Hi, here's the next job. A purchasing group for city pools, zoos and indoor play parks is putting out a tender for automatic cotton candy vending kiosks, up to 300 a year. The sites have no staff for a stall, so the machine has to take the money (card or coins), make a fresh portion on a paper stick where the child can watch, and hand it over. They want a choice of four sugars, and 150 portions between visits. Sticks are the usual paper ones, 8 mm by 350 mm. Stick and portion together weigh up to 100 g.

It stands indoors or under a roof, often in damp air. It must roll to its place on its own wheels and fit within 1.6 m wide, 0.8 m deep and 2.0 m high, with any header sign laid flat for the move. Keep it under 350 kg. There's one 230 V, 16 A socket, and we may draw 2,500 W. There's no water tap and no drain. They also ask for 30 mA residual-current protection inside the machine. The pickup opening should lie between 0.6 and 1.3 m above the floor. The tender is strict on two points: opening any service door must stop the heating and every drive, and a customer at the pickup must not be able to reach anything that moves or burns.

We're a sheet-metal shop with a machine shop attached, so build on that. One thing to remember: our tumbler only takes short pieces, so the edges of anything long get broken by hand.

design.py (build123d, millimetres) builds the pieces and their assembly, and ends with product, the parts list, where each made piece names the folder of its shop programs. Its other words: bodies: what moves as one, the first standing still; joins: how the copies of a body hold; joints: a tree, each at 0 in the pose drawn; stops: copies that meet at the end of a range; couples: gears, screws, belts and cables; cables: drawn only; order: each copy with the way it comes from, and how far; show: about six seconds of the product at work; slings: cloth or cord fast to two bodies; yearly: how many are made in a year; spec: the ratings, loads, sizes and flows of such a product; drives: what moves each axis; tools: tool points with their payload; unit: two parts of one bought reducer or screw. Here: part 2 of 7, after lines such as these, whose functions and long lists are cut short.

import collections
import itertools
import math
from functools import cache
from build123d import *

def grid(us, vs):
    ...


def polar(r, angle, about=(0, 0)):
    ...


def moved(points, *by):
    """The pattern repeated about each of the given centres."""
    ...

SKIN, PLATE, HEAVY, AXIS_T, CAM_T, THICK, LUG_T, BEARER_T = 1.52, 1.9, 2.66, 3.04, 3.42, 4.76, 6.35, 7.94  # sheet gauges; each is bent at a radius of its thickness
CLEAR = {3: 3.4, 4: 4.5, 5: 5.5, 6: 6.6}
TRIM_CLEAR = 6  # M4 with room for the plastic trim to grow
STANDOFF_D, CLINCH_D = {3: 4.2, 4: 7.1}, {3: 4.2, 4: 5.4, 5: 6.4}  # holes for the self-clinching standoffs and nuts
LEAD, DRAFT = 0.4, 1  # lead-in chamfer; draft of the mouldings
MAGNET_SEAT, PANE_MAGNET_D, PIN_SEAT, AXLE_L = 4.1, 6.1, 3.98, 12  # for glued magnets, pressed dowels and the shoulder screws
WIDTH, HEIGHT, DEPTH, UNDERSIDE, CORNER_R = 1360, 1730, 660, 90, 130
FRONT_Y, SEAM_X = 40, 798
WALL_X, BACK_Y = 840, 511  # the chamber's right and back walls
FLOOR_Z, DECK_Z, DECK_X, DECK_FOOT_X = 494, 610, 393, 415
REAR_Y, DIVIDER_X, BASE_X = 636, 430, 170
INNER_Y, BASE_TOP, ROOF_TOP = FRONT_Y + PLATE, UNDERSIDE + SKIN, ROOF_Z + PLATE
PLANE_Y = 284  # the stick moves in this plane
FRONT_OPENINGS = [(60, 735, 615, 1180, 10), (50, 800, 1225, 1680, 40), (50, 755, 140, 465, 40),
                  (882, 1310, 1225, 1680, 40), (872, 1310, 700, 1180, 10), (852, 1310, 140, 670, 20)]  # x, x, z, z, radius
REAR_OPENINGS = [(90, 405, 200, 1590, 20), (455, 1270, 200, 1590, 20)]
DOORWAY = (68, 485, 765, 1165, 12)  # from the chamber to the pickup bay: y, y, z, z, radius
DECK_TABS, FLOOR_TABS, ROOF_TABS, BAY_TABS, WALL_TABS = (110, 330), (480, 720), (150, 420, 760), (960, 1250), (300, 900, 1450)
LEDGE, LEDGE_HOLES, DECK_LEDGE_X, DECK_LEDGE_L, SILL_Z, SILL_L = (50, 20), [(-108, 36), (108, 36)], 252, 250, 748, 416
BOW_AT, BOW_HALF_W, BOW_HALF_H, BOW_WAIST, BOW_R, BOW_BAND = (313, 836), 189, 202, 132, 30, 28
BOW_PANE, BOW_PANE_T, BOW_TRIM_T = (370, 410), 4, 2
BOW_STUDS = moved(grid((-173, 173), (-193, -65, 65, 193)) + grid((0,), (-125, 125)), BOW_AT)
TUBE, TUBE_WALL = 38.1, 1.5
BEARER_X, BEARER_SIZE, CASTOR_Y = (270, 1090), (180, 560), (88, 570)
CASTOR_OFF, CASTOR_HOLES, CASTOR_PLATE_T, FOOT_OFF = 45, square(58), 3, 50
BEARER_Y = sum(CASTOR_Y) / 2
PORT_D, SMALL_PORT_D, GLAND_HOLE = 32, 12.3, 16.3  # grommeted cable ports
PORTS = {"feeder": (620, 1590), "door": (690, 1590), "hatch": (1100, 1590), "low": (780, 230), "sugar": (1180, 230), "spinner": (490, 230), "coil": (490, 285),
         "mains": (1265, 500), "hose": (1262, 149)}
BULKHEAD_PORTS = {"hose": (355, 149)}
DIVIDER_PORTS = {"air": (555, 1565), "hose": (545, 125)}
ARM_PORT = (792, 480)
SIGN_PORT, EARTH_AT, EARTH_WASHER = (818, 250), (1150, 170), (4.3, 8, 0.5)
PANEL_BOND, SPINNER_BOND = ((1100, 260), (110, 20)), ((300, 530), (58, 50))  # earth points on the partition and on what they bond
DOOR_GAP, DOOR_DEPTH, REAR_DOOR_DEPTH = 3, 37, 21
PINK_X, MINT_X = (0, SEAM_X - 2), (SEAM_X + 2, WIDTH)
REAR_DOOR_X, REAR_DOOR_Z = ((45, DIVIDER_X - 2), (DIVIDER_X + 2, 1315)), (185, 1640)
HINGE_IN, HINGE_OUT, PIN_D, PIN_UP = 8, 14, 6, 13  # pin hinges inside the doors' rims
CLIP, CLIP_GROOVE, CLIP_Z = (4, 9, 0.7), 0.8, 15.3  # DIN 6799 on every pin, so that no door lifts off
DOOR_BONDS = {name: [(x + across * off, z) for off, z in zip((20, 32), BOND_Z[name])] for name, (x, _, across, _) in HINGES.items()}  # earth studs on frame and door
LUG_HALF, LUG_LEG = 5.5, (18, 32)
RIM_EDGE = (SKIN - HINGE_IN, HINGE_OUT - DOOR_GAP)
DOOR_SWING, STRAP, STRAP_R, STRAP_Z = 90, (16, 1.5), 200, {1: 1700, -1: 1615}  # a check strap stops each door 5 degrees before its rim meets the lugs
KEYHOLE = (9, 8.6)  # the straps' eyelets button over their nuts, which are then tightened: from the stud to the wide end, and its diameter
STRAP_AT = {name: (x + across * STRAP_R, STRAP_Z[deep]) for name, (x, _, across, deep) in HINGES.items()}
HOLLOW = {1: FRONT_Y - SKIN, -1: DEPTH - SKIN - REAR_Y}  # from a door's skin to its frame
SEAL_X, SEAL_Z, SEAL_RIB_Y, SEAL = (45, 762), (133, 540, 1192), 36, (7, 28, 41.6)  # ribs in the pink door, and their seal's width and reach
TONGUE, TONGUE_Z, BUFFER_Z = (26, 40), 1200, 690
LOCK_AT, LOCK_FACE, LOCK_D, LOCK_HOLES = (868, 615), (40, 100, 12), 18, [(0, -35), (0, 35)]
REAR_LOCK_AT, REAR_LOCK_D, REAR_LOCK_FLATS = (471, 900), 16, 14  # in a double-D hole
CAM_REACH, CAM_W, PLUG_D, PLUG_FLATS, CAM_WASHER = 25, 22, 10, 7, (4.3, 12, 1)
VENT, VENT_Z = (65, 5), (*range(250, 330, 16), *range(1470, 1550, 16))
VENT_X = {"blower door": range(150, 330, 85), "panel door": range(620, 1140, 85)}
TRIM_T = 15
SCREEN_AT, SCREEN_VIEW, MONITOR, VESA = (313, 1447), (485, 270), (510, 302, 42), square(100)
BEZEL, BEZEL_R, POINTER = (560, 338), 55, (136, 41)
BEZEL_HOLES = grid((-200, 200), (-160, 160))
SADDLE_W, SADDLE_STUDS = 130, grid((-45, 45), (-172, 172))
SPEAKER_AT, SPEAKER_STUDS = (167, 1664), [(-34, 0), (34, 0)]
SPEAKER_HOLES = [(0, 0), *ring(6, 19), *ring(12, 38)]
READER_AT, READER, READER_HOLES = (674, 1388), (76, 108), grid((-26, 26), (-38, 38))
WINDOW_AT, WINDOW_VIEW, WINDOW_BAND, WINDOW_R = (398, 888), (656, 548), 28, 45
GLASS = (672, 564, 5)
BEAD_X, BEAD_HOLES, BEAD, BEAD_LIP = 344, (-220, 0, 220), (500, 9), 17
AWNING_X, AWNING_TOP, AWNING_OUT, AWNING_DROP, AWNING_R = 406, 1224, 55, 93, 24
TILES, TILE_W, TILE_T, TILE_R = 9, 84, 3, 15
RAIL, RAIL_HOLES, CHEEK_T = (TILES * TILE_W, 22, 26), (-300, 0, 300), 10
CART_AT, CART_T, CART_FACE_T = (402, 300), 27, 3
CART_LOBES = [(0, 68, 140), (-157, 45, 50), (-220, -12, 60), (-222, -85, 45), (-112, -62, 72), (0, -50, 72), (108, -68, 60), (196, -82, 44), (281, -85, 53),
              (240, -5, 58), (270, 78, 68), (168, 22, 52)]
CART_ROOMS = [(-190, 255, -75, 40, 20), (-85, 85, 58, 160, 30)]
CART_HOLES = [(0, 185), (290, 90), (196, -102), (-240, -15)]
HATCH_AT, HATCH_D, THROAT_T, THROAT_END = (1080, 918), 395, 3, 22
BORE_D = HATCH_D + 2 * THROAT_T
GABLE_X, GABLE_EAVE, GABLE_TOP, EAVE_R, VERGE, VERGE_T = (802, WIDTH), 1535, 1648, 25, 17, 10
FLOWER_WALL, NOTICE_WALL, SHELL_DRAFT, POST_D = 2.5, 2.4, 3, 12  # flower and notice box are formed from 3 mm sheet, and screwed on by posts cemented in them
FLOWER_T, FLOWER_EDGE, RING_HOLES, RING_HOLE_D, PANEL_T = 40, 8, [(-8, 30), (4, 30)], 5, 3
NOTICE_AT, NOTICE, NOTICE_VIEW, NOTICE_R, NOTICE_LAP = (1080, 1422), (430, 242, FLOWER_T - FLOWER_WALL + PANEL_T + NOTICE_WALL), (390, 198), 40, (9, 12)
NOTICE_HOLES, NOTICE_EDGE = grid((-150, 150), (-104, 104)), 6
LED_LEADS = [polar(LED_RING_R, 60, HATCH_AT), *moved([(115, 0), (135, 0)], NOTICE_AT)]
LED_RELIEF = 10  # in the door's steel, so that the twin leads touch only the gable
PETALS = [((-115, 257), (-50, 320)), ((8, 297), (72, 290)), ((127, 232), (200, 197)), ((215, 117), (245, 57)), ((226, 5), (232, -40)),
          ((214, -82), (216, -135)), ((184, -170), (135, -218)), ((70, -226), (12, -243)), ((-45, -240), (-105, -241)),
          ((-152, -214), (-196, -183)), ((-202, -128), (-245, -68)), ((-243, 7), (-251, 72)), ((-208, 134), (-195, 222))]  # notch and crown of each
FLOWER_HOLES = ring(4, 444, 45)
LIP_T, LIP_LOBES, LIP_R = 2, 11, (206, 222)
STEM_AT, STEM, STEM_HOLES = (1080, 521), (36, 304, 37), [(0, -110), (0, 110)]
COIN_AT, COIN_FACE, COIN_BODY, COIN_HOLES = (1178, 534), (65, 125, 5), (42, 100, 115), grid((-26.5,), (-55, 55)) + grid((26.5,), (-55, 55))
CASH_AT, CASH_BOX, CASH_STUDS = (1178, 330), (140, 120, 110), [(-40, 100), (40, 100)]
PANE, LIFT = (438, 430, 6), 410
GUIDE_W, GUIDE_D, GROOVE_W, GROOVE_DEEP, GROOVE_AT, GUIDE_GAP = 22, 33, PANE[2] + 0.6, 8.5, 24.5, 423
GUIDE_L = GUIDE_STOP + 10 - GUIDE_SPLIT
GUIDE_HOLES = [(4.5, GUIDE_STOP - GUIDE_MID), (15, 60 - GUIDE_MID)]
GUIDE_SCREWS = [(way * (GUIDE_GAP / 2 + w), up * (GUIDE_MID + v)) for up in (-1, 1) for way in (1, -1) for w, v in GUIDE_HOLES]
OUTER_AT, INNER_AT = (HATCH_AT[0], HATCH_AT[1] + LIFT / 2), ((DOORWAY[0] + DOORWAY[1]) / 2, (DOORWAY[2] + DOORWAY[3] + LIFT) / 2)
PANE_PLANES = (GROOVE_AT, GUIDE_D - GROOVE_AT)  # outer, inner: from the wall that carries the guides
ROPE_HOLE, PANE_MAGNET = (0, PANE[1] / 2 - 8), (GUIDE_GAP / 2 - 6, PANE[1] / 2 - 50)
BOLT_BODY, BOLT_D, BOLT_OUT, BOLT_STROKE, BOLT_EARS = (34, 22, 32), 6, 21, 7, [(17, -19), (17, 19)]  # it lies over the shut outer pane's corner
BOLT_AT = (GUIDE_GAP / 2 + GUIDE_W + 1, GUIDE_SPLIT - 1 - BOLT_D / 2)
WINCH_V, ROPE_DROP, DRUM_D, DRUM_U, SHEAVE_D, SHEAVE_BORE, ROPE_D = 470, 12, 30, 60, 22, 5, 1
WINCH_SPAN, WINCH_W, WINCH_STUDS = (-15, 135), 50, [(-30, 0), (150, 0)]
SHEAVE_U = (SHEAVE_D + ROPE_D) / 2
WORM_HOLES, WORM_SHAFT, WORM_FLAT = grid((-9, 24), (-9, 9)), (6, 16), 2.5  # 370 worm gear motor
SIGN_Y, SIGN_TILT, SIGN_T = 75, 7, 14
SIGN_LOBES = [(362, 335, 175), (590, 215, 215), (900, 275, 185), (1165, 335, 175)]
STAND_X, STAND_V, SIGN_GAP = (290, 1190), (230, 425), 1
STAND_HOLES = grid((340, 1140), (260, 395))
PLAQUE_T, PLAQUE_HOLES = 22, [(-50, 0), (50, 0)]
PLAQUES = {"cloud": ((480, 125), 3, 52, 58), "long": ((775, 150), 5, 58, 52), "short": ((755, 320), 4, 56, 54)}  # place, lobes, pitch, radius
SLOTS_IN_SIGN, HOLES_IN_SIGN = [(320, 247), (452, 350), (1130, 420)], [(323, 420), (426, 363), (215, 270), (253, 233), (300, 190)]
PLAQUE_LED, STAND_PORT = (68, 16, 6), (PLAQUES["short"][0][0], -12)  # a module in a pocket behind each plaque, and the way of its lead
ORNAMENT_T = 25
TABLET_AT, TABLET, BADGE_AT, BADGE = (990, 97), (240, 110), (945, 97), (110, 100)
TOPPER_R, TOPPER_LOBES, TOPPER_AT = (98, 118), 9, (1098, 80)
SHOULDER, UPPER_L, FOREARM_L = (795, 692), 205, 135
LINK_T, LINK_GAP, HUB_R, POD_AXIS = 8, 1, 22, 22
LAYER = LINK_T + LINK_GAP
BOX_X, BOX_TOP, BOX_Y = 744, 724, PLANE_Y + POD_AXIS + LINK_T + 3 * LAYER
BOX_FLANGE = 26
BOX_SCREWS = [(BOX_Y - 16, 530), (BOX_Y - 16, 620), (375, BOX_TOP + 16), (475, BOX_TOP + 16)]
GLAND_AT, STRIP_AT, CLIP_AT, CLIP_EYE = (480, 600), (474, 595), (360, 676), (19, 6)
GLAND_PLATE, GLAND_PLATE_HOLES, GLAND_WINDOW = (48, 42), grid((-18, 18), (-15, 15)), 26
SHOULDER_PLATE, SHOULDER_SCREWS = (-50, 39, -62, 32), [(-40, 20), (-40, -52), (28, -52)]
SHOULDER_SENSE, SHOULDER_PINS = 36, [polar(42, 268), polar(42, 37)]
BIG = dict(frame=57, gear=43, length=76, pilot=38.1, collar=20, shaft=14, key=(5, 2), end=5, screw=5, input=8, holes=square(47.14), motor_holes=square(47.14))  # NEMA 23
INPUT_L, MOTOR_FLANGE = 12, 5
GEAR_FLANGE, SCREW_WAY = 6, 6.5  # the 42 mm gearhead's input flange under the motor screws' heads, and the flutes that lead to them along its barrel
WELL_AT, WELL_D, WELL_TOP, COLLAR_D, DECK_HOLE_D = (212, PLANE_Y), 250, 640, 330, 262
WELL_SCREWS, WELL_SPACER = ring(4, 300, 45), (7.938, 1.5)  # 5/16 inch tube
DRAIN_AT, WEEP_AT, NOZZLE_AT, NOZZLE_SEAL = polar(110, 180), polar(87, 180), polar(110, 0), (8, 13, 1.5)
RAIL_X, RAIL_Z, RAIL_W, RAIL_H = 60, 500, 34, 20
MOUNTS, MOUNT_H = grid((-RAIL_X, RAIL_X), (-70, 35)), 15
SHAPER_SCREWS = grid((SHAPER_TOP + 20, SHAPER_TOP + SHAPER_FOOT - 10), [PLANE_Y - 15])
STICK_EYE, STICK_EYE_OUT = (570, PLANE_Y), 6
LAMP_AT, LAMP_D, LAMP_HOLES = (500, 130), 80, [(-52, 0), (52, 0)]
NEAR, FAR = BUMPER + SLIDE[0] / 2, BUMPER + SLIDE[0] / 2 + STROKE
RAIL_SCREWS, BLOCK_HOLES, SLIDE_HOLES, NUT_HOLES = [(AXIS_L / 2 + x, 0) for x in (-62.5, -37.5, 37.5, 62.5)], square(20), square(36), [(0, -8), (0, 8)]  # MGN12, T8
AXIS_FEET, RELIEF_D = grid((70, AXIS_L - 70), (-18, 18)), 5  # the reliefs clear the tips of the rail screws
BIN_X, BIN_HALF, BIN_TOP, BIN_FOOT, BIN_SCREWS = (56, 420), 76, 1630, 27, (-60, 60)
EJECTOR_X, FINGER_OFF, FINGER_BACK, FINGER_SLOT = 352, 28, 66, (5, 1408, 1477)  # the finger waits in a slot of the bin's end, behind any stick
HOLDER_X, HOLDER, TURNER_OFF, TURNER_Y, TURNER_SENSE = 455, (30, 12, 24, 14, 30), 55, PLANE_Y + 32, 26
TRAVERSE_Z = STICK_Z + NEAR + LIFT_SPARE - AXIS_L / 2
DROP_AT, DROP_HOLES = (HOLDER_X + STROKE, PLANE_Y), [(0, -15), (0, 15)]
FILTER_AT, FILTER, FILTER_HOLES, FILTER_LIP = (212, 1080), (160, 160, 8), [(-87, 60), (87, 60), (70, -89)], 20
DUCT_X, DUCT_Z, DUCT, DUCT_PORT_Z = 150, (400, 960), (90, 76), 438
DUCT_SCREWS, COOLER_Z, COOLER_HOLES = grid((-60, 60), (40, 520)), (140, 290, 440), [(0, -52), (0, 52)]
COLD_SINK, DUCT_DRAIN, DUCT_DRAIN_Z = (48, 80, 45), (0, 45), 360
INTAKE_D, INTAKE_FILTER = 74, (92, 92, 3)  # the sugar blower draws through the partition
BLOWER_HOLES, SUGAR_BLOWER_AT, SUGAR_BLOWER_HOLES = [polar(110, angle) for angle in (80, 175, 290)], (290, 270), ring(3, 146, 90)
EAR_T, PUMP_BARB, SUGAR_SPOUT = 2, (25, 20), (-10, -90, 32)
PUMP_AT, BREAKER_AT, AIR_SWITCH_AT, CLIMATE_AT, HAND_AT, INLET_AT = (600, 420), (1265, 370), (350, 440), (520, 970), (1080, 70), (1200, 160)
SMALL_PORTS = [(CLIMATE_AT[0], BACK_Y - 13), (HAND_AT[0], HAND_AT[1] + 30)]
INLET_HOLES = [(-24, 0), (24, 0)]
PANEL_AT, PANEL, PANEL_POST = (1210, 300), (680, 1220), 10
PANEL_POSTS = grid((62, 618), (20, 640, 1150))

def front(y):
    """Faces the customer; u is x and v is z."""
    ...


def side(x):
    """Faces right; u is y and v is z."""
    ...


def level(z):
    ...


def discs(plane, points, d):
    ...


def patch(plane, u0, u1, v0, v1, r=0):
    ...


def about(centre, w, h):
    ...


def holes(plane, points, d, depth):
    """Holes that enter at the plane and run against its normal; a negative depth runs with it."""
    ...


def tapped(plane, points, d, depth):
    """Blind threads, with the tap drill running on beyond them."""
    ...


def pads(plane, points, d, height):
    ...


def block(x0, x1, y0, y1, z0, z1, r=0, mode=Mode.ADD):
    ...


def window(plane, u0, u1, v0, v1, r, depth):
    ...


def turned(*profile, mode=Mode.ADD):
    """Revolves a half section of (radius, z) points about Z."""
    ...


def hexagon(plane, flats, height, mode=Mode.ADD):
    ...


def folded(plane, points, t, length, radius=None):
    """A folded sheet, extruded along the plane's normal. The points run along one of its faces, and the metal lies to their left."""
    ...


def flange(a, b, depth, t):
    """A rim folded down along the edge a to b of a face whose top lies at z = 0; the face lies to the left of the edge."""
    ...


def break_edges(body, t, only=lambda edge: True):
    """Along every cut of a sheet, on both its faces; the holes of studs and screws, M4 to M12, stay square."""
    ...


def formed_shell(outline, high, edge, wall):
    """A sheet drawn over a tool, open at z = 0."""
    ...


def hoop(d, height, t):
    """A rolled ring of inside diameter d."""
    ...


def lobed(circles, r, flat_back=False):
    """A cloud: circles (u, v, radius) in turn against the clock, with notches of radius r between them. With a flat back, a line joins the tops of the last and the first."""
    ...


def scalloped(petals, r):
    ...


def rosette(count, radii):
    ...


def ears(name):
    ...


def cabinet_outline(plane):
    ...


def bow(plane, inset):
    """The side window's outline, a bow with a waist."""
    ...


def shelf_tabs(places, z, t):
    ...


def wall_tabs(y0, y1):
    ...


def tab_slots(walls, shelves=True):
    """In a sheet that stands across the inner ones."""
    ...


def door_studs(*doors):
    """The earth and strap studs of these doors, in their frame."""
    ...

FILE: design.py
def make_bearer(broken=True):
    with BuildPart() as part:
        block(*about((0, 0), *BEARER_SIZE), 0, BEARER_T, 10)
        rows = [y - BEARER_Y for y in CASTOR_Y]
        holes(level(BEARER_T), moved(CASTOR_HOLES, *grid([-CASTOR_OFF], rows)), 6, BEARER_T)
        holes(level(BEARER_T), grid([FOOT_OFF], rows), 12, BEARER_T)
        window(level(BEARER_T), -65, 65, -160, 160, 20, BEARER_T)
        if broken:
            break_edges(part, BEARER_T)
    return part.part


def make_base_tube():
    with BuildPart() as part:
        length = WIDTH - 2 * CORNER_R
        extrude(patch(side(0), *about((0, 0), TUBE, TUBE), 2 * TUBE_WALL), length)
        window(side(length), *about((0, 0), TUBE - 2 * TUBE_WALL, TUBE - 2 * TUBE_WALL), TUBE_WALL, length)
    return part.part


def make_front_frame():
    with BuildPart() as part:
        extrude(cabinet_outline(level(0)), PLATE)
        for opening in FRONT_OPENINGS:
            window(level(PLATE), *opening, PLATE)
        holes(level(PLATE), door_studs("front door", "service door"), 4, PLATE)
        tab_slots([WALL_X])
    return part.part


def make_rear_frame():
    with BuildPart() as part:
        extrude(cabinet_outline(level(0)), PLATE)
        for opening in REAR_OPENINGS:
            window(level(PLATE), *opening, PLATE)
        window(level(PLATE), *about(INLET_AT, 33, 25), 2, PLATE)  # IEC 60320 C20
        holes(level(PLATE), moved(INLET_HOLES, INLET_AT), CLINCH_D[3], PLATE)
        holes(level(PLATE), door_studs("blower door", "panel door"), 4, PLATE)
        tab_slots([DIVIDER_X], shelves=False)
    return part.part


PANEL_PLANE = Plane((PANEL_AT[0], BACK_Y + PANEL_POST, PANEL_AT[1]), x_dir=(-1, 0, 0), z_dir=(0, 1, 0))
PANEL_POSTS_XZ = [(PANEL_AT[0] - u, PANEL_AT[1] + v) for u, v in PANEL_POSTS]
WALL_UNITS = {"Mist pump": PUMP_AT, "Breaker box": BREAKER_AT, "Climate sensor": CLIMATE_AT}
WALL_UNIT_SCREWS = [p for name, at in WALL_UNITS.items() for p in moved(ears(name), at)]
BLOWER_SCREWS = moved(BLOWER_HOLES, FILTER_AT) + moved(SUGAR_BLOWER_HOLES, SUGAR_BLOWER_AT)
TRAVERSE_X = HOLDER_X + TURNER_OFF - NEAR
SCREWED_FROM_FRONT = WALL_UNIT_SCREWS + moved(FILTER_HOLES, FILTER_AT) + moved(AXIS_FEET, (TRAVERSE_X, TRAVERSE_Z))
SCREWED_FROM_REAR = BLOWER_SCREWS + moved(ears("Air switch"), AIR_SWITCH_AT) + moved(DUCT_SCREWS, (DUCT_X, DUCT_Z[0]))
SCREWED_FROM_CHAMBER, SCREWED_FROM_BAY = BOX_SCREWS + moved(ears("Terminal strip"), STRIP_AT), moved(GUIDE_SCREWS, INNER_AT)
SILL_SCREWS, DECK_SCREWS = [(INNER_AT[0] + u, SILL_Z - v) for u, v in LEDGE_HOLES], moved(LEDGE_HOLES, (DECK_LEDGE_X, INNER_Y))


def make_partition():
    with BuildPart() as part:
        extrude(cabinet_outline(level(0)), PLATE)
        top = level(PLATE)
        holes(top, list(PORTS.values()), PORT_D, PLATE)
        holes(top, [FILTER_AT], 130, PLATE)
        holes(top, [SUGAR_BLOWER_AT], INTAKE_D, PLATE)
        holes(top, [(DUCT_X, DUCT_DRAIN_Z)], 8, PLATE)
        window(top, *about((DUCT_X, DUCT_PORT_Z), 74, 64), 6, PLATE)
        holes(top, moved(RAIL_SCREWS, (TRAVERSE_X, TRAVERSE_Z)), RELIEF_D, PLATE)
        holes(top, PANEL_POSTS_XZ, STANDOFF_D[4], PLATE)
        holes(top, [EARTH_AT, PANEL_BOND[0], SPINNER_BOND[0]], 4, PLATE)
        holes(top, SCREWED_FROM_FRONT + SCREWED_FROM_REAR, CLINCH_D[4], PLATE)
        tab_slots([WALL_X, DIVIDER_X])
    return part.part


def make_bulkhead():
    with BuildPart() as part:
        block(INNER_Y, BACK_Y, BASE_TOP, HEIGHT - SKIN, 0, PLATE)
        wall_tabs(FRONT_Y, BACK_Y + PLATE)
        top = level(PLATE)
        window(top, INNER_Y, INNER_Y + TUBE + 0.3, BASE_TOP, BASE_TOP + TUBE + 0.3, 0, PLATE)
        window(top, *DOORWAY, PLATE)
        holes(top, list(BULKHEAD_PORTS.values()), PORT_D, PLATE)
        holes(top, SCREWED_FROM_CHAMBER + SCREWED_FROM_BAY, CLINCH_D[4], PLATE)
        holes(top, SILL_SCREWS, CLEAR[4], PLATE)
        holes(top, moved(WINCH_STUDS, (INNER_AT[0], INNER_AT[1] + WINCH_V)), 4, PLATE)
    return part.part


def make_divider():
    with BuildPart() as part:
        block(BACK_Y + PLATE, REAR_Y - PLATE, BASE_TOP, HEIGHT - SKIN, 0, PLATE)
        wall_tabs(BACK_Y, REAR_Y)
        window(level(PLATE), REAR_Y - PLATE - TUBE - 0.3, REAR_Y - PLATE, BASE_TOP, BASE_TOP + TUBE + 0.3, 0, PLATE)
        holes(level(PLATE), list(DIVIDER_PORTS.values()), PORT_D, PLATE)
    return part.part


def make_deck():
    """The chamber's floor, which steps up to the deck round the well."""
    with BuildPart() as part:
        folded(front(BACK_Y), [(WALL_X, FLOOR_Z), (DECK_FOOT_X, FLOOR_Z), (DECK_X, DECK_Z), (SKIN, DECK_Z)], PLATE, BACK_Y - INNER_Y)
        shelf_tabs(DECK_TABS, DECK_Z - PLATE, PLATE)
        shelf_tabs(FLOOR_TABS, FLOOR_Z - PLATE, PLATE)
        holes(level(DECK_Z), DECK_SCREWS, CLEAR[4], PLATE)
        holes(level(DECK_Z), [WELL_AT], DECK_HOLE_D, PLATE)
        holes(level(DECK_Z), moved(WELL_SCREWS, WELL_AT), CLINCH_D[4], PLATE)
        holes(level(FLOOR_Z), [ARM_PORT], PORT_D, PLATE)
    return part.part


def ledge(length):
    """An angle; z = 0 is the face that is screwed to a sheet."""
    with BuildPart() as part:
        folded(side(-length / 2), [(LEDGE[0], 0), (0, 0), (0, -LEDGE[1])], PLATE, length)
        holes(level(0), LEDGE_HOLES, CLINCH_D[4], PLATE)
    return part.part


def make_deck_ledge():
    return ledge(DECK_LEDGE_L)


def make_pane_sill():
    """It closes the gap under the inner pane, and is notched for the nuts of the arm box."""
    (first, z), (second, _) = moved(BOX_SCREWS[2:], (-INNER_AT[0], 0))
    with BuildPart() as part:
        add(ledge(SILL_L))
        for x0, x1 in ((first - 6, first + 6), (second - 6, SILL_L / 2)):
            window(level(0), x0, x1, -1, SILL_Z - z + 6, 0, 6)
    return part.part


BIN_FEET = [(x, PLANE_Y + y) for x in (BIN_X[0] - BIN_FOOT + 10, BIN_X[1] + BIN_FOOT - 10) for y in BIN_SCREWS]
EJECTOR_FEET = [(EJECTOR_X - u, PLANE_Y + FINGER_OFF - v) for u, v in AXIS_FEET]
SCREWED_FROM_ABOVE = BIN_FEET + EJECTOR_FEET + moved(LAMP_HOLES, LAMP_AT) + moved(DROP_HOLES, DROP_AT)


def make_chamber_roof():
    with BuildPart() as part:
        block(SKIN, WALL_X, INNER_Y, BACK_Y, 0, PLATE)
        shelf_tabs(ROOF_TABS, 0, PLATE)
        top = level(PLATE)
        holes(top, [LAMP_AT], LAMP_D, PLATE)
        holes(top, [DROP_AT], 14, PLATE)
        holes(top, [STICK_EYE], CLEAR[5], PLATE)
        holes(top, SMALL_PORTS[:1], SMALL_PORT_D, PLATE)
        holes(top, [(EJECTOR_X - u, PLANE_Y + FINGER_OFF) for u, _ in RAIL_SCREWS], RELIEF_D, PLATE)
        holes(top, SCREWED_FROM_ABOVE + SHAPER_SCREWS, CLINCH_D[4], PLATE)
    return part.part


def make_bay_floor():
    with BuildPart() as part:
        block(WALL_X + PLATE, WIDTH - SKIN, INNER_Y, BACK_Y, 0, SKIN)
        shelf_tabs(BAY_TABS, 0, SKIN)
    return part.part


def make_bay_roof():
    """It stands off the bulkhead, where the inner pane rises past it."""
    with BuildPart() as part:
        block(WALL_X + PLATE + GUIDE_D + 12, WIDTH - SKIN, INNER_Y, BACK_Y, 0, PLATE)
        shelf_tabs(BAY_TABS, 0, PLATE)
        holes(level(PLATE), moved(ears("Hand sensor"), HAND_AT), CLINCH_D[4], PLATE)
        holes(level(PLATE), SMALL_PORTS[1:], SMALL_PORT_D, PLATE)
    return part.part


def make_spinner_rail():
    """A channel with an end flange, which is welded to the partition."""
    end, half = BACK_Y - 4 * PLATE, RAIL_W / 2
    with BuildPart() as part:
        folded(front(end), [(half, -RAIL_H), (half, 0), (-half, 0), (-half, -RAIL_H)], PLATE, end - INNER_Y)
        flange((half - 2 * PLATE, BACK_Y), (2 * PLATE - half, BACK_Y), RAIL_H + 10, PLATE)
        holes(level(0), [(0, WELL_AT[1] + y) for x, y in MOUNTS if x > 0], CLEAR[6], PLATE)
    return part.part


def make_funnel_ring():
    """Welded on the left rail, under the gutter's drain."""
    with BuildPart() as part:
        block(-14, -RAIL_X + 8 - DRAIN_AT[0], -12, 12, 0, PLATE, 5)
        holes(level(PLATE), [(0, 0)], 12.6, PLATE)
    return part.part


def make_castor_fork():
    with BuildPart() as part:
        top = UNDERSIDE - BEARER_T
        block(-37, 37, -37, 37, top - CASTOR_PLATE_T, top, 6)
        holes(level(top), CASTOR_HOLES, CLEAR[6], CASTOR_PLATE_T)
        pads(level(top - CASTOR_PLATE_T), [(0, 0)], 54, -11)
        for y in (-17, 14):
            extrude(patch(front(y + 3), -8, 26, 22, top - 10, 6), 3)
        pads(front(17), [(14, 31.5)], 8, 34)
    return part.part


def make_castor_wheel():
    with BuildPart() as part:
        pads(front(12.5), [(14, 31.5)], 63, 25)
        fillet(part.edges().filter_by(GeomType.CIRCLE), 3)
        holes(front(-12.5), [(14, 31.5)], 8, 25)
    return part.part


def make_levelling_foot():
    with BuildPart() as part:
        turned((0, 0), (25, 0), (25, 8), (10, 18), (6, 18), (6, UNDERSIDE + 20), (0, UNDERSIDE + 20))
        hexagon(level(18), 17, 8)
    return part.part


def make_bow_pane():
    with BuildPart() as part:
        block(*about((0, 0), *BOW_PANE), 0, BOW_PANE_T, 8)
        holes(level(BOW_PANE_T), moved(BOW_STUDS, (-BOW_AT[0], -BOW_AT[1])), TRIM_CLEAR - 0.5, BOW_PANE_T)
    return part.part


def make_bow_frame():
    """It clamps the side pane to the shell all round"""
    with BuildPart() as part:
        block(*about(BOW_AT, *BOW_PANE), 0, PLATE, 8)
        extrude(bow(level(0), BOW_BAND), PLATE, mode=Mode.SUBTRACT)
        holes(level(PLATE), BOW_STUDS, 5, PLATE)
    return part.part


def make_bow_trim():
    with BuildPart() as part:
        extrude(bow(level(0), 0), BOW_TRIM_T)
        extrude(bow(level(0), BOW_BAND), BOW_TRIM_T, mode=Mode.SUBTRACT)
    return part.part


# ---------------------------------------------------------------- doors, hinges and locks
def tray(x0, x1, z0, z1, depth, round_left=False, round_right=False):
    """A door's face with its four rims; rolled strips close its round corners."""
    bend = 2 * SKIN
    left, right = (CORNER_R if is_round else bend for is_round in (round_left, round_right))
    with BuildSketch(level(-SKIN)) as face:
        add(patch(Plane.XY, x0 + bend, x1 - bend, z0 + bend, z1 - bend))
        for is_round, x, way in ((round_left, x0 + CORNER_R, -1), (round_right, x1 - CORNER_R, 1)):
            for z, up in ((z0 + CORNER_R, -1), (z1 - CORNER_R, 1)) if is_round else ():
                quarter = lambda relief: patch(Plane.XY, *sorted((x + way * relief, x + way * CORNER_R)), *sorted((z + up * relief, z + up * CORNER_R)))
                add(quarter(0) - discs(Plane.XY, [(x, z)], 2 * (CORNER_R - bend)), mode=Mode.SUBTRACT)
                add(quarter(2) & discs(Plane.XY, [(x, z)], 2 * (CORNER_R - SKIN)))
    extrude(face.sketch, SKIN)
    for a, b in (((x0 + left, z0), (x1 - right, z0)), ((x1, z0 + right), (x1, z1 - right)), ((x1 - right, z1), (x0 + left, z1)),
                 ((x0, z1 - left), (x0, z0 + left))):
        flange(a, b, depth, SKIN)


BEAD_SCREWS = moved(grid((-BEAD_X, BEAD_X), BEAD_HOLES), WINDOW_AT)
RAIL_Z_MID = AWNING_TOP - TILE_T - RAIL[1] / 2
AWNING_SCREWS = [(AWNING_X + x, RAIL_Z_MID) for x in RAIL_HOLES]


def off_the_rim_ends(edge):
    """At a door's round corners its rims are butt welded to the strips."""
    x, z, _ = edge @ 0.5
    return edge.length > CORNER_R or max(min(x, WIDTH - x), min(z - UNDERSIDE, HEIGHT - z)) > CORNER_R + 0.1


def make_front_door(broken=True):
    with BuildPart() as part:
        tray(*PINK_X, UNDERSIDE, HEIGHT, DOOR_DEPTH, round_left=True)
        top = level(0)
        window(top, *about(SCREEN_AT, *SCREEN_VIEW), 10, SKIN)
        window(top, *about(WINDOW_AT, *WINDOW_VIEW), WINDOW_R, SKIN)
        holes(top, moved(SPEAKER_HOLES, SPEAKER_AT), 3.5, SKIN)
        holes(top, [READER_AT], 20, SKIN)
        holes(top, moved(SADDLE_STUDS, SCREEN_AT) + moved(SPEAKER_STUDS, SPEAKER_AT) + [DOOR_BONDS["front door"][1], STRAP_AT["front door"]], 4, SKIN)
        holes(top, moved(READER_HOLES, READER_AT), CLEAR[4], SKIN)
        holes(top, moved(BEZEL_HOLES, SCREEN_AT) + BEAD_SCREWS + AWNING_SCREWS + moved(CART_HOLES, CART_AT), TRIM_CLEAR - 0.5, SKIN)
        if broken:
            break_edges(part, SKIN, off_the_rim_ends)
    return part.part


def make_upright_rib():
    """The ribs stand on edge in the pink door, round the chamber's opening and the one below it, so that the blower's air has no way but up the well."""
    with BuildPart() as part:
        block(SKIN, SEAL_RIB_Y, SEAL_Z[0] - SKIN / 2, SEAL_Z[-1] + SKIN / 2, -SKIN / 2, SKIN / 2)
    return part.part


def make_cross_rib():
    with BuildPart() as part:
        block(SEAL_X[0] + SKIN / 2, SEAL_X[1] - SKIN / 2, SKIN, SEAL_RIB_Y, -SKIN / 2, SKIN / 2)
    return part.part


def rib_outline(y, wide):
    frame = patch(front(y), SEAL_X[0] - wide / 2, SEAL_X[1] + wide / 2, SEAL_Z[0] - wide / 2, SEAL_Z[-1] + wide / 2)
    return frame - [patch(front(y), SEAL_X[0] + wide / 2, SEAL_X[1] - wide / 2, low + wide / 2, high - wide / 2) for low, high in zip(SEAL_Z, SEAL_Z[1:])]


def make_door_seal():
    """Sponge edge seal, pushed on the ribs; the frame squeezes it by 29 %."""
    wide, foot, crest = SEAL
    with BuildPart() as part:
        extrude(rib_outline(crest, wide), crest - foot)
        extrude(rib_outline(SEAL_RIB_Y, SKIN), SEAL_RIB_Y - foot, mode=Mode.SUBTRACT)
    return part.part

def check_strap(deep):
    """Webbing with a keyhole eyelet at each end, folded in the shut door; y runs from the door's skin to the frame."""
    (wide, t), gap = STRAP, HOLLOW[deep]
    taut = math.hypot(STRAP_R + gap - HINGE_OUT, STRAP_R + HINGE_OUT)
    reach = (taut - math.pi * (gap - t) / 2 + gap) / 2
    with BuildPart() as part:
        folded(level(-wide / 2), [(-wide / 2, 0), (reach, 0), (reach, gap), (-wide / 2, gap)], t, wide, gap / 2 - t - 0.25)
        holes(front(0), [(KEYHOLE[0], 0)], KEYHOLE[1], gap)
        with BuildSketch(front(0)), Locations((KEYHOLE[0] / 2, 0)):
            SlotCenterToCenter(KEYHOLE[0], CLEAR[4])
        extrude(amount=-gap, mode=Mode.SUBTRACT)
    return part.part


OUTER_GUIDE_SCREWS = moved(GUIDE_SCREWS, OUTER_AT)
OUTER_WINCH_STUDS = [(OUTER_AT[0] - u, OUTER_AT[1] + WINCH_V) for u, _ in WINCH_STUDS]
BOLT_STUDS = [(OUTER_AT[0] - u, OUTER_AT[1] + v) for u, v in moved(BOLT_EARS, BOLT_AT)]
THROUGH_GABLE = [
    *moved(NOTICE_HOLES, NOTICE_AT), *moved(FLOWER_HOLES, HATCH_AT), *moved(STEM_HOLES, STEM_AT), *moved(LOCK_HOLES, LOCK_AT), *moved(COIN_HOLES, COIN_AT),
    *LED_LEADS]


def right_door_openings(plane, depth, play=0.6):
    holes(plane, [HATCH_AT], BORE_D + play, depth)
    holes(plane, [LOCK_AT], LOCK_D + 1, depth)
    window(plane, *about(COIN_AT, COIN_BODY[0] + 1, COIN_BODY[1] + 1), 3.5, depth)
    holes(plane, THROUGH_GABLE, TRIM_CLEAR - 0.5, depth)


def make_service_door(broken=True):
    with BuildPart() as part:
        tray(*MINT_X, UNDERSIDE, HEIGHT, DOOR_DEPTH, round_right=True)
        right_door_openings(level(0), SKIN)
        holes(level(0), OUTER_GUIDE_SCREWS, TRIM_CLEAR - 0.5, SKIN)
        holes(level(0), LED_LEADS, LED_RELIEF, SKIN)
        holes(level(0), OUTER_WINCH_STUDS + BOLT_STUDS + moved(CASH_STUDS, CASH_AT) + [DOOR_BONDS["service door"][1], STRAP_AT["service door"]], 4, SKIN)
        if broken:
            break_edges(part, SKIN, off_the_rim_ends)
    return part.part


def make_corner_strip():
    with BuildPart() as part:
        with BuildSketch(Plane.XZ):
            add(patch(Plane.XY, CORNER_R - SKIN, CORNER_R, -DOOR_DEPTH, 0))
        revolve(axis=Axis.Z, revolution_arc=90)
    return part.part


def rear_door(name, x0, x1):
    """Drawn as seen from behind."""
    tray(-x1, -x0, *REAR_DOOR_Z, REAR_DOOR_DEPTH)
    holes(level(0), [(-x, z) for x, z in (DOOR_BONDS[name][1], STRAP_AT[name])], 4, SKIN)
    with BuildSketch(mode=Mode.PRIVATE) as vents:
        with Locations(*[(-x, z) for x, z in grid(VENT_X[name], VENT_Z)]):
            SlotOverall(*VENT)
    extrude(vents.sketch, -SKIN, mode=Mode.SUBTRACT)


def make_blower_door(broken=True):
    with BuildPart() as part:
        rear_door("blower door", *REAR_DOOR_X[0])
        if broken:
            break_edges(part, SKIN)
    return part.part


def make_panel_door(broken=True):
    lock = (-REAR_LOCK_AT[0], REAR_LOCK_AT[1])
    with BuildPart() as part:
        rear_door("panel door", *REAR_DOOR_X[1])
        double_d = discs(level(0), [lock], REAR_LOCK_D + 0.3) & patch(level(0), *about(lock, REAR_LOCK_FLATS + 0.2, 2 * REAR_LOCK_D))
        extrude(double_d, -SKIN, mode=Mode.SUBTRACT)
        if broken:
            break_edges(part, SKIN)
    return part.part


def make_frame_lug():
    """A gooseneck, round which the door's rim swings."""
    with BuildPart() as part:
        pads(level(0), [(0, 0)], 2 * LUG_HALF, LUG_T)
        block(0, LUG_LEG[1], -LUG_HALF, LUG_HALF, 0, LUG_T)
        block(*LUG_LEG, 0, HINGE_OUT, 0, LUG_T)
        holes(level(LUG_T), [(0, 0)], PIN_D, LUG_T)
    return part.part


def make_door_lug():
    with BuildPart() as part:
        block(RIM_EDGE[0], 8, -7, RIM_EDGE[1] - 1, 0, LUG_T)
        holes(level(LUG_T), [(0, 0)], PIN_D + 0.5, LUG_T)
    return part.part


def make_hinge_pin(grooved=True):
    with BuildPart() as part:
        r = PIN_D / 2
        turned((0, 0), (r - LEAD, 0), (r + 0.015, LEAD), (r + 0.015, LUG_T), (5, LUG_T), (5, LUG_T + 2), (r, LUG_T + 2), (r, LUG_T + PIN_UP - 1.5),
               (r - 1, LUG_T + PIN_UP), (0, LUG_T + PIN_UP))
        if grooved:
            turned((CLIP[0] / 2, CLIP_Z), (r, CLIP_Z), (r, CLIP_Z + CLIP_GROOVE), (CLIP[0] / 2, CLIP_Z + CLIP_GROOVE), mode=Mode.SUBTRACT)
    return part.part


def make_tongue():
    """Welded to one door's rim, and trapped by the rim of the door that has the lock."""
    with BuildPart() as part:
        block(*about((0, 0), *TONGUE), 0, HEAVY, 3)
    return part.part


def lock_plug(length):
    with BuildPart() as part:
        pads(level(0), [(0, 0)], PLUG_D, -length - CAM_T)
        for way in (-1, 1):
            block(-PLUG_D, PLUG_D, *sorted((way * PLUG_FLATS / 2, way * PLUG_D)), -length - CAM_T, -length, mode=Mode.SUBTRACT)
        holes(level(-length - CAM_T), [(0, 0)], 4, -10)
        window(level(0), -0.8, 0.8, -3.5, 3.5, 0, 6)
    return part.part


LOCK_L, REAR_LOCK_L = LOCK_FACE[2] + TRIM_T + INNER_Y, 2 + DEPTH - REAR_Y + PLATE


def make_lock():
    w, h, proud = LOCK_FACE
    with BuildPart() as part:
        block(*about((0, 0), w, h), -proud, 0, 3)
        chamfer(part.edges().group_by(Axis.Z)[-1], 2)
        window(level(0), -13, 13, 9, 42, 2, 2)
        pads(level(-proud), [(0, 0)], LOCK_D, proud - LOCK_L + 1)
        holes(level(0), [(0, 0)], PLUG_D, LOCK_L)
        holes(level(-proud), LOCK_HOLES, 4, -9.5)
    return part.part


def make_rear_lock():
    with BuildPart() as part:
        turned((PLUG_D / 2, 0), (9.5, 0), (11, -2), (REAR_LOCK_D / 2, -2), (REAR_LOCK_D / 2, 1 - REAR_LOCK_L), (PLUG_D / 2, 1 - REAR_LOCK_L))
        for way in (-1, 1):
            block(*sorted((way * REAR_LOCK_FLATS / 2, way * REAR_LOCK_D)), -REAR_LOCK_D, REAR_LOCK_D, -REAR_LOCK_L, -2, mode=Mode.SUBTRACT)
    return part.part


def make_lock_cam():
    with BuildPart() as part:
        block(-CAM_W / 2, CAM_REACH, -CAM_W / 2, CAM_W / 2, 0, CAM_T, 8)
        extrude(discs(level(0), [(0, 0)], PLUG_D + 0.2) & patch(level(0), *about((0, 0), 2 * PLUG_D, PLUG_FLATS + 0.2)), CAM_T, mode=Mode.SUBTRACT)
    return part.part


# ---------------------------------------------------------------- the pink front's fittings; z = 0 is the face that lies on the door
def make_bezel():
    with BuildPart() as part:
        with BuildSketch():
            RectangleRounded(*BEZEL, BEZEL_R)
            Polygon((-POINTER[0] / 2, -BEZEL[1] / 2), (0, -BEZEL[1] / 2 - POINTER[1]), (POINTER[0] / 2, -BEZEL[1] / 2), align=None)
        extrude(amount=TRIM_T)
        fillet(part.edges().filter_by(Axis.Z).filter_by_position(Axis.X, -POINTER[0], POINTER[0]), 7)
        window(level(TRIM_T), *about((0, 0), *SCREEN_VIEW), 10, TRIM_T)
        tapped(level(0), BEZEL_HOLES, 4, -10)
    return part.part


def make_monitor():
    w, h, deep = MONITOR
    with BuildPart() as part:
        block(*about((0, 0), w, h), -16, 0, 3)
        block(*about((0, 0), w - 90, h - 50), -deep, -16, 8)
        holes(level(-deep), VESA, 4, -8)  # VESA 100
    return part.part


def make_saddle():
    with BuildPart() as part:
        deep, half, end = MONITOR[2], MONITOR[1] / 2 + 4, SADDLE_STUDS[-1][1] + 10
        folded(side(-SADDLE_W / 2), [(end, 0), (half, 0), (half, -deep), (-half, -deep), (-half, 0), (-end, 0)], PLATE, SADDLE_W)
        holes(level(-deep), VESA, CLEAR[4], PLATE)
        holes(level(0), SADDLE_STUDS, 5, PLATE)
    return part.part


def make_speaker():
    with BuildPart() as part:
        turned((24, 0), (27, 0), (27, -3), (15, -15), (15, -26), (0, -26), (0, -10), (8, -10))
        for way in (-1, 1):
            block(*sorted((way * 25, way * 40)), -6, 6, -EAR_T, 0)
        holes(level(0), SPEAKER_STUDS, CLEAR[4], EAR_T)
    return part.part


def make_reader_back():
    with BuildPart() as part:
        block(*about((0, 0), *READER), 0, 13, 4)
        holes(level(0), READER_HOLES, 4, -8)
    return part.part


def make_reader():
    w, h = READER
    with BuildPart() as part:
        with BuildSketch(side(-w / 2)):
            with BuildLine():
                Polyline((-h / 2, 13), (h / 2, 13), (h / 2, 36), (h / 2 - 9, 50), (18 - h / 2, 50), (-h / 2, 36), close=True)
            make_face()
        extrude(amount=w)
        fillet([e for e in part.edges() if e.center().Z > 14], 3)
        holes(level(50), [(0, -h / 2 - 52)], 120, 30)
        window(level(50), -26, 26, -28, 37, 2, 1.5)
        window(level(50), -29, 29, -43, -41, 0, 20)
    return part.part


def make_reader_screen():
    with BuildPart() as part:
        block(-26, 26, -28, 37, 48.5, 50, 2)
    return part.part


def make_window_frame():
    with BuildPart() as part:
        block(*about((0, 0), *(size + 2 * WINDOW_BAND for size in WINDOW_VIEW)), 0, TRIM_T, WINDOW_R + WINDOW_BAND)
        window(level(TRIM_T), *about((0, 0), *WINDOW_VIEW), WINDOW_R, TRIM_T)
        tapped(level(0), grid((-BEAD_X, BEAD_X), BEAD_HOLES), 4, -10.5)
    return part.part


def make_glass():
    with BuildPart() as part:
        block(*about((0, 0), *GLASS[:2]), -GLASS[2], 0, 20)
    return part.part


def make_glazing_bead():
    with BuildPart() as part:
        block(-BEAD_LIP, 7, -BEAD[0] / 2, BEAD[0] / 2, -BEAD[1], 0)
        window(level(0), -BEAD_LIP, GLASS[0] / 2 - BEAD_X + 1, -BEAD[0], BEAD[0], 0, GLASS[2])
        holes(level(0), grid([0], BEAD_HOLES), TRIM_CLEAR - 0.5, BEAD[1])
    return part.part


def make_tile():
    """Its origin is the middle of the top edge that meets the door."""
    with BuildPart() as part:
        folded(side(0.1 - TILE_W / 2), [(0, 0), (-AWNING_OUT, 0), (-AWNING_OUT, -AWNING_DROP)], TILE_T, TILE_W - 0.2, AWNING_R)
        fillet(part.edges().filter_by(Axis.Y).group_by(Axis.Z)[0], TILE_R)
    return part.part


def make_awning_rail():
    with BuildPart() as part:
        block(*about((0, 0), *RAIL[:2]), 0, RAIL[2])
        tapped(level(0), grid(RAIL_HOLES, [0]), 4, -10)
    return part.part


def make_awning_cheek():
    with BuildPart() as part:
        block(TILE_T - AWNING_OUT, 0, TILE_R - AWNING_DROP, -TILE_T, 0, CHEEK_T)
        fillet(part.edges().filter_by(Axis.Z).group_by(Axis.X)[0].sort_by(Axis.Y)[-1], AWNING_R)
        window(level(CHEEK_T), -RAIL[2], 0, -TILE_T - RAIL[1], 0, 0, CHEEK_T)
    return part.part


def make_cart_wall():
    with BuildPart() as part:
        extrude(lobed(CART_LOBES, 7), CART_T, dir=(0, 0, 1))
        for room in CART_ROOMS:
            window(level(CART_T), *room, CART_T)
        tapped(level(0), CART_HOLES, 4, -10)
    return part.part


def make_cart_face():
    with BuildPart() as part:
        extrude(lobed(CART_LOBES, 7), CART_FACE_T, dir=(0, 0, 1))
    return part.part


# ---------------------------------------------------------------- the right door's fittings
def make_gable():
    with BuildPart() as part:
        with BuildSketch():
            with BuildLine():
                Polyline((GABLE_X[0], UNDERSIDE), (GABLE_X[1], UNDERSIDE), (GABLE_X[1], GABLE_EAVE), (sum(GABLE_X) / 2, GABLE_TOP), (GABLE_X[0], GABLE_EAVE),
                         close=True)
            make_face()
        extrude(amount=TRIM_T)
        fillet(part.edges().filter_by(Axis.Z).group_by(Axis.Y)[0].sort_by(Axis.X)[-1], CORNER_R)
        fillet(part.edges().filter_by(Axis.Z).group_by(Axis.Y)[-2], EAVE_R)
        right_door_openings(level(TRIM_T), TRIM_T, 0.2)
        tapped(level(0), OUTER_GUIDE_SCREWS, 4, -11.5)
    return part.part


def make_verge():
    """The white strip along the gable's roof line."""
    half, rise, end = (GABLE_X[1] - GABLE_X[0]) / 2, GABLE_TOP - GABLE_EAVE, 14
    drop = rise * (half - end) / half
    with BuildPart() as part:
        with BuildSketch():
            with BuildLine():
                Polyline((end - half, -drop), (0, 0), (half - end, -drop), (half - end, VERGE - drop), (0, VERGE), (end - half, VERGE - drop), close=True)
            make_face()
        extrude(amount=VERGE_T)
    return part.part


def notice_shell():
    return formed_shell(patch(Plane.XY, *about((0, 0), *NOTICE[:2]), NOTICE_R), NOTICE[2], NOTICE_EDGE, NOTICE_WALL)


def make_notice_box():
    with BuildPart() as part:
        add(notice_shell())
        window(level(NOTICE[2]), *about((0, 0), *NOTICE_VIEW), NOTICE_R / 2, NOTICE_WALL)
    return part.part


def make_notice_panel():
    with BuildPart() as part:
        block(*about((0, 0), *(size + 2 * lap for size, lap in zip(NOTICE_VIEW, NOTICE_LAP))), 0, PANEL_T, NOTICE_R - 10)
    return part.part


def flower_shell():
    return formed_shell(scalloped(PETALS, 7), FLOWER_T, FLOWER_EDGE, FLOWER_WALL)


def make_flower():
    with BuildPart() as part:
        add(flower_shell())
        holes(level(FLOWER_T), [(0, 0)], BORE_D + 0.2, FLOWER_WALL)
    return part.part


def make_trim_post():
    with BuildPart() as part:
        pads(level(0), [(0, 0)], POST_D, FLOWER_T - FLOWER_WALL)
        tapped(level(0), [(0, 0)], 4, -11)
    return part.part


def make_throat():
    return hoop(HATCH_D, TRIM_T + THROAT_END, THROAT_T)


def make_flower_ring():
    """The throat's outer half, which comes off with the flower."""
    with BuildPart() as part:
        add(hoop(HATCH_D, FLOWER_T, THROAT_T))
        holes(side(BORE_D / 2), RING_HOLES, RING_HOLE_D, 2 * THROAT_T)
    return part.part


def led(long, wide, high):
    with BuildPart() as part:
        block(*about((0, 0), long, wide), 0, high, 2)
    return part.part


def make_throat_lip():
    with BuildPart() as part:
        extrude(scalloped(rosette(LIP_LOBES, LIP_R), 5), LIP_T, dir=(0, 0, 1))
        holes(level(LIP_T), [(0, 0)], HATCH_D, LIP_T)
    return part.part


def make_stem():
    with BuildPart() as part:
        block(*about((0, 0), *STEM[:2]), 0, STEM[2], 7)
        tapped(level(0), STEM_HOLES, 4, -10)
    return part.part


def make_coin_acceptor():
    w, h, proud = COIN_FACE
    with BuildPart() as part:
        block(*about((0, 0), w, h), 0, proud, 4)
        block(*about((0, 0), *COIN_BODY[:2]), -COIN_BODY[2], 0, 4)
        pads(level(proud), [(0, 32)], 40, 5)
        window(level(proud + 5), -1.5, 1.5, 17, 47, 0, 12)
        block(-19, 19, -8, 8, proud, proud + 10, 2)
        block(-9, 9, -54, -42, proud, proud + 16, 4)
        window(level(proud + 16), -2, 2, -48, -18, 0, 22)
        for hole in COIN_HOLES:
            window(level(proud), *about(hole, 4.3, 4.3), 0, proud)
    return part.part


def make_coach_bolt():
    """M4 x 25 with a square neck; no tool turns it from outside."""
    with BuildPart() as part:
        turned((0, -25), (2, -25), (2, 0), (5, 0), (4.5, 1), (2.5, 2), (0, 2.4))
        block(-2, 2, -2, 2, -3, 0)
    return part.part


def make_cash_box():
    """An open tray, its corners welded; z = 0 is its bottom's outside, and it opens toward -z."""
    w, high, deep = CASH_BOX
    with BuildPart() as part:
        bend = 2 * SKIN
        block(bend - w / 2, w / 2 - bend, bend, deep - bend, -SKIN, 0)
        corners = [(-w / 2, 0), (w / 2, 0), (w / 2, deep), (-w / 2, deep)]
        for k, (a, b) in enumerate(zip(corners, corners[1:] + corners[:1])):
            way = (Vector(*b) - Vector(*a)).normalized() * bend
            flange(Vector(*a) + way, Vector(*b) - way, high if k == 0 else high / 2, SKIN)
        holes(front(0), [(x, -z) for x, z in CASH_STUDS], 5, SKIN)
    return part.part


# ---------------------------------------------------------------- lifting panes and their winches
def make_pane():
    with BuildPart() as part:
        block(*about((0, 0), *PANE[:2]), -PANE[2] / 2, PANE[2] / 2, 2)
        holes(level(PANE[2] / 2), [ROPE_HOLE], 3.4, PANE[2])
        holes(level(PANE[2] / 2), [PANE_MAGNET], PANE_MAGNET_D, PANE[2])
    return part.part


def make_pane_guide():
    with BuildPart() as part:
        block(0, GUIDE_W, -GUIDE_L / 2, GUIDE_L / 2, 0, GUIDE_D)
        block(0, GROOVE_DEEP, -GUIDE_L, GUIDE_L, GROOVE_AT - GROOVE_W / 2, GROOVE_AT + GROOVE_W / 2, mode=Mode.SUBTRACT)
        holes(level(GUIDE_D), [(w, way * v) for w, v in GUIDE_HOLES for way in (-1, 1)], CLEAR[4], GUIDE_D)
    return part.part


def winch_bracket(high):
    with BuildPart() as part:
        (a, b), reach = WINCH_SPAN, 26
        folded(front(WINCH_W / 2), [(a - reach, 0), (a, 0), (a, high), (b, high), (b, 0), (b + reach, 0)], PLATE, WINCH_W)
        top = level(high + PLATE)
        holes(top, [(DRUM_U, 0)], 9, PLATE)
        holes(top, moved(WORM_HOLES, (DRUM_U, 0)), CLEAR[3], PLATE)
        holes(top, [(SHEAVE_U, 0)], 4, PLATE)
        holes(level(PLATE), WINCH_STUDS, 5, PLATE)
    return part.part


def make_outer_winch_bracket():
    return winch_bracket(PANE_PLANES[0] + ROPE_DROP)


def make_inner_winch_bracket():
    return winch_bracket(PANE_PLANES[1] + ROPE_DROP)


def make_drum():
    """z = 0 is the underside of its bracket."""
    r, bore = DRUM_D / 2, WORM_SHAFT[0] / 2
    with BuildPart() as part:
        turned((bore, 2.5), (8, 2.5), (8, 8.5), (r + 3, 8.5), (r + 3, 9.5), (r, 9.5), (r, 14.5), (r + 3, 14.5), (r + 3, 15.5), (bore, 15.5))
        holes(side(8), [(0, 5.5)], 3, 6)
        holes(level(15.5), [(0, r + 1)], 1.5, 1)
    return part.part


def make_sheave():
    r, bore = SHEAVE_D / 2, SHEAVE_BORE / 2 + 0.05
    with BuildPart() as part:
        turned((bore, 0.2), (5, 0.2), (5, 8), (r + 2, 8), (r + 2, 10.5), (r, 10.5), (r, 13.5), (r + 2, 13.5), (r + 2, 15.5), (5, 15.5), (5, AXLE_L - 0.2),
               (bore, AXLE_L - 0.2))
    return part.part


def make_pane_bolt():
    """A solenoid, whose spring throws the plunger toward -x; z = 0 lies on the door."""
    (long, wide, high), axis = BOLT_BODY, [(0, GROOVE_AT)]
    with BuildPart() as part:
        block(0, long, -wide / 2, wide / 2, 0, high, 2)
        block(*about((long / 2, 0), 14, 2 * BOLT_EARS[1][1] + 12), 0, EAR_T, 2)
        holes(level(EAR_T), BOLT_EARS, CLEAR[4], EAR_T)
        holes(side(0), axis, BOLT_D + 0.1, 4 - long)
        holes(side(4), axis, BOLT_D + 4.2, -4 - BOLT_STROKE)
    return part.part


def make_bolt_plunger():
    with BuildPart() as part:
        pads(side(-BOLT_OUT), [(0, GROOVE_AT)], BOLT_D, BOLT_OUT + 22)
        pads(side(4), [(0, GROOVE_AT)], BOLT_D + 4, 4)
    return part.part


def make_reed_switch():
    with BuildPart() as part:
        block(-7, 7, -14, 14, 0, 5, 1)
    return part.part


# ---------------------------------------------------------------- header sign and ornaments
PLAQUES_AT = [place for place, *_ in PLAQUES.values()]


def plaque_screws():
    return moved(PLAQUE_HOLES, *PLAQUES_AT)


def make_sign_board():
    with BuildPart() as part:
        extrude(lobed(SIGN_LOBES, 7, flat_back=True), SIGN_T, dir=(0, 0, 1))
        with BuildSketch():
            with Locations(*SLOTS_IN_SIGN):
                SlotOverall(30, 8, rotation=90)
        extrude(amount=SIGN_T, mode=Mode.SUBTRACT)
        holes(level(SIGN_T), plaque_screws() + PLAQUES_AT + HOLES_IN_SIGN, CLEAR[4], SIGN_T)
        tapped(level(0), STAND_HOLES, 4, -9.5)
    return part.part


def make_sign_stand():
    """A channel whose unequal legs both stand on the roof."""
    with BuildPart() as part:
        a, b = STAND_V
        leg = lambda v: -v * math.tan(math.radians(SIGN_TILT)) - SIGN_GAP / math.cos(math.radians(SIGN_TILT))
        folded(side(STAND_X[0]), [(b, leg(b - SKIN)), (b, 0), (a, 0), (a, leg(a))], SKIN, STAND_X[1] - STAND_X[0])
        holes(level(0), STAND_HOLES, TRIM_CLEAR - 0.5, SKIN)
        holes(level(0), moved([*PLAQUE_HOLES, (0, 0)], PLAQUES["short"][0]), 12, SKIN)
        holes(front(a), [STAND_PORT], 8, SKIN)
    return part.part


def plaque(name):
    _, lobes, pitch, r = PLAQUES[name]
    with BuildPart() as part:
        row = [((k - (lobes - 1) / 2) * pitch, 0, r) for k in range(lobes)]
        extrude(lobed(row + row[-2:0:-1], 7), PLAQUE_T, dir=(0, 0, 1))
        tapped(level(0), PLAQUE_HOLES, 4, -12.5)
        window(level(0), *about((0, 0), PLAQUE_LED[0] + 4, PLAQUE_LED[1] + 4), 4, -PLAQUE_LED[2] - 1)
    return part.part


def make_cloud_plaque():
    return plaque("cloud")


def make_long_plaque():
    return plaque("long")


def make_short_plaque():
    return plaque("short")


def make_tablet():
    with BuildPart() as part:
        block(*about((0, 0), *TABLET), 0, ORNAMENT_T, 25)
    return part.part


def make_badge():
    with BuildPart() as part:
        block(*about((0, 0), *BADGE), 0, ORNAMENT_T, 22)
    return part.part


def make_topper():
    with BuildPart() as part:
        extrude(scalloped(rosette(TOPPER_LOBES, TOPPER_R), 7), ORNAMENT_T, dir=(0, 0, 1))
    return part.part


# ---------------------------------------------------------------- arm: x runs along each link, z toward the customer
def make_arm_box():
    """Its left wall, with the top and the front folded to the bulkhead and flanged there."""
    bend = 2 * PLATE
    with BuildPart() as part:
        folded(front(BACK_Y - 0.5), [(WALL_X - PLATE, BOX_TOP + BOX_FLANGE), (WALL_X - PLATE, BOX_TOP), (BOX_X, BOX_TOP), (BOX_X, FLOOR_Z + 0.5)], PLATE,
               BACK_Y - 0.5 - BOX_Y - bend)
        folded(level(FLOOR_Z + 0.5), [(BOX_X, BOX_Y + 2 * bend), (BOX_X, BOX_Y), (WALL_X - PLATE, BOX_Y), (WALL_X - PLATE, BOX_Y - BOX_FLANGE)], PLATE,
               BOX_TOP - bend - FLOOR_Z - 0.5)
        window(front(BOX_Y), SHOULDER[0] - 30, SHOULDER[0] + 30, SHOULDER[1] - 30, BOX_TOP, 0, PLATE)
        holes(front(BOX_Y), moved(SHOULDER_SCREWS, SHOULDER), CLINCH_D[4], PLATE)
        window(front(BOX_Y), *about(polar(SHOULDER_SENSE, 180, SHOULDER), 14, 11), 2, PLATE)
        holes(side(WALL_X), BOX_SCREWS, 5, PLATE)
        window(side(WALL_X), DOORWAY[1], BACK_Y, BOX_TOP + 9, BOX_TOP + BOX_FLANGE, 0, PLATE)  # clears the nut of the pane's guide
        holes(side(BOX_X + PLATE), [GLAND_AT], GLAND_WINDOW, PLATE)
        holes(side(BOX_X + PLATE), moved(GLAND_PLATE_HOLES, GLAND_AT), CLEAR[3], PLATE)
        holes(side(BOX_X + PLATE), [CLIP_AT], CLEAR[4], PLATE)
    return part.part


def make_gland_plate():
    with BuildPart() as part:
        block(*about((0, 0), *GLAND_PLATE), 0, HEAVY, 4)
        holes(level(HEAVY), [(0, 0)], GLAND_HOLE, HEAVY)
        holes(level(HEAVY), GLAND_PLATE_HOLES, 3, HEAVY)
    return part.part


def make_cable_clip():
    u, high = CLIP_EYE
    with BuildPart() as part:
        block(-5, u + 1, -5, 5, 0, 1.5)
        block(u - 1, u + 1, -5, 5, 0, high)
        pads(front(5), [CLIP_EYE], 6, 10)
        holes(front(-5), [CLIP_EYE], 3.2, 10)
        holes(level(1.5), [(0, 0)], CLEAR[4], 1.5)
    return part.part


def make_gland(d):
    flats, high, bore = d + 3, 13 + 0.75 * d, 0.31 * d
    neck, cap_r = 0.48 * d, 0.56 * flats
    with BuildPart() as part:
        turned((bore, -8), (d / 2, -8), (d / 2, 0), (neck, 0), (neck, 5.5), (cap_r, 7), (cap_r, high - 6), (neck, high), (bore, high))
        hexagon(level(0), flats, 3.5)
        holes(level(high), [(0, 0)], 2 * bore, high + 8)
    return part.part


def make_gland_nut(d):
    with BuildPart() as part:
        hexagon(level(0), d + 6, 5)
        Hole(d / 2)
    return part.part


def make_gearhead(size):
    """The planetary gearbox's housing, with the motor's flange behind; z = 0 is its mounting face."""
    frame, back = size["frame"], -size["gear"]
    with BuildPart() as part:
        block(*about((0, 0), frame, frame), back, 0 if size is BIG else back + 10, 4)
        pads(level(0), [(0, 0)], frame - 0.5, back)
        pads(level(0), [(0, 0)], size["pilot"], 2)
        holes(level(2), [(0, 0)], size["collar"], 20)
        holes(level(-18), [(0, 0)], 0.8 * frame, size["gear"] - 22)
        holes(level(back), [(0, 0)], size["pilot"] + 0.05, -4)
        holes(level(0), size["holes"], size["screw"], 14)
        if size is BIG:
            holes(level(back), size["motor_holes"], size["screw"], -9)
        else:
            holes(level(back), size["motor_holes"], CLEAR[size["screw"]], -GEAR_FLANGE)
            holes(level(back + GEAR_FLANGE), size["motor_holes"], SCREW_WAY, back + GEAR_FLANGE)
    return part.part


def make_gear_output(size):
    """Planet carrier, collar and keyed shaft."""
    wide, proud = size["key"]  # the shaft is ordered cut to the link's thickness; the collar is a spacer on it, and the key is loose
    with BuildPart() as part:
        pads(level(-18.5), [(0, 0)], 0.8 * size["frame"] - 1, 19 + INPUT_L - size["gear"])
        pads(level(-18.5), [(0, 0)], size["collar"], 18.5 + LAYER)
        pads(level(LAYER), [(0, 0)], size["shaft"], LINK_T - 0.5)
        block(0, size["shaft"] / 2 + proud, -wide / 2, wide / 2, LAYER + 0.5, LAYER + LINK_T - 0.5)
        holes(level(LAYER + LINK_T - 0.5), [(0, 0)], size["end"], 14)
    return part.part
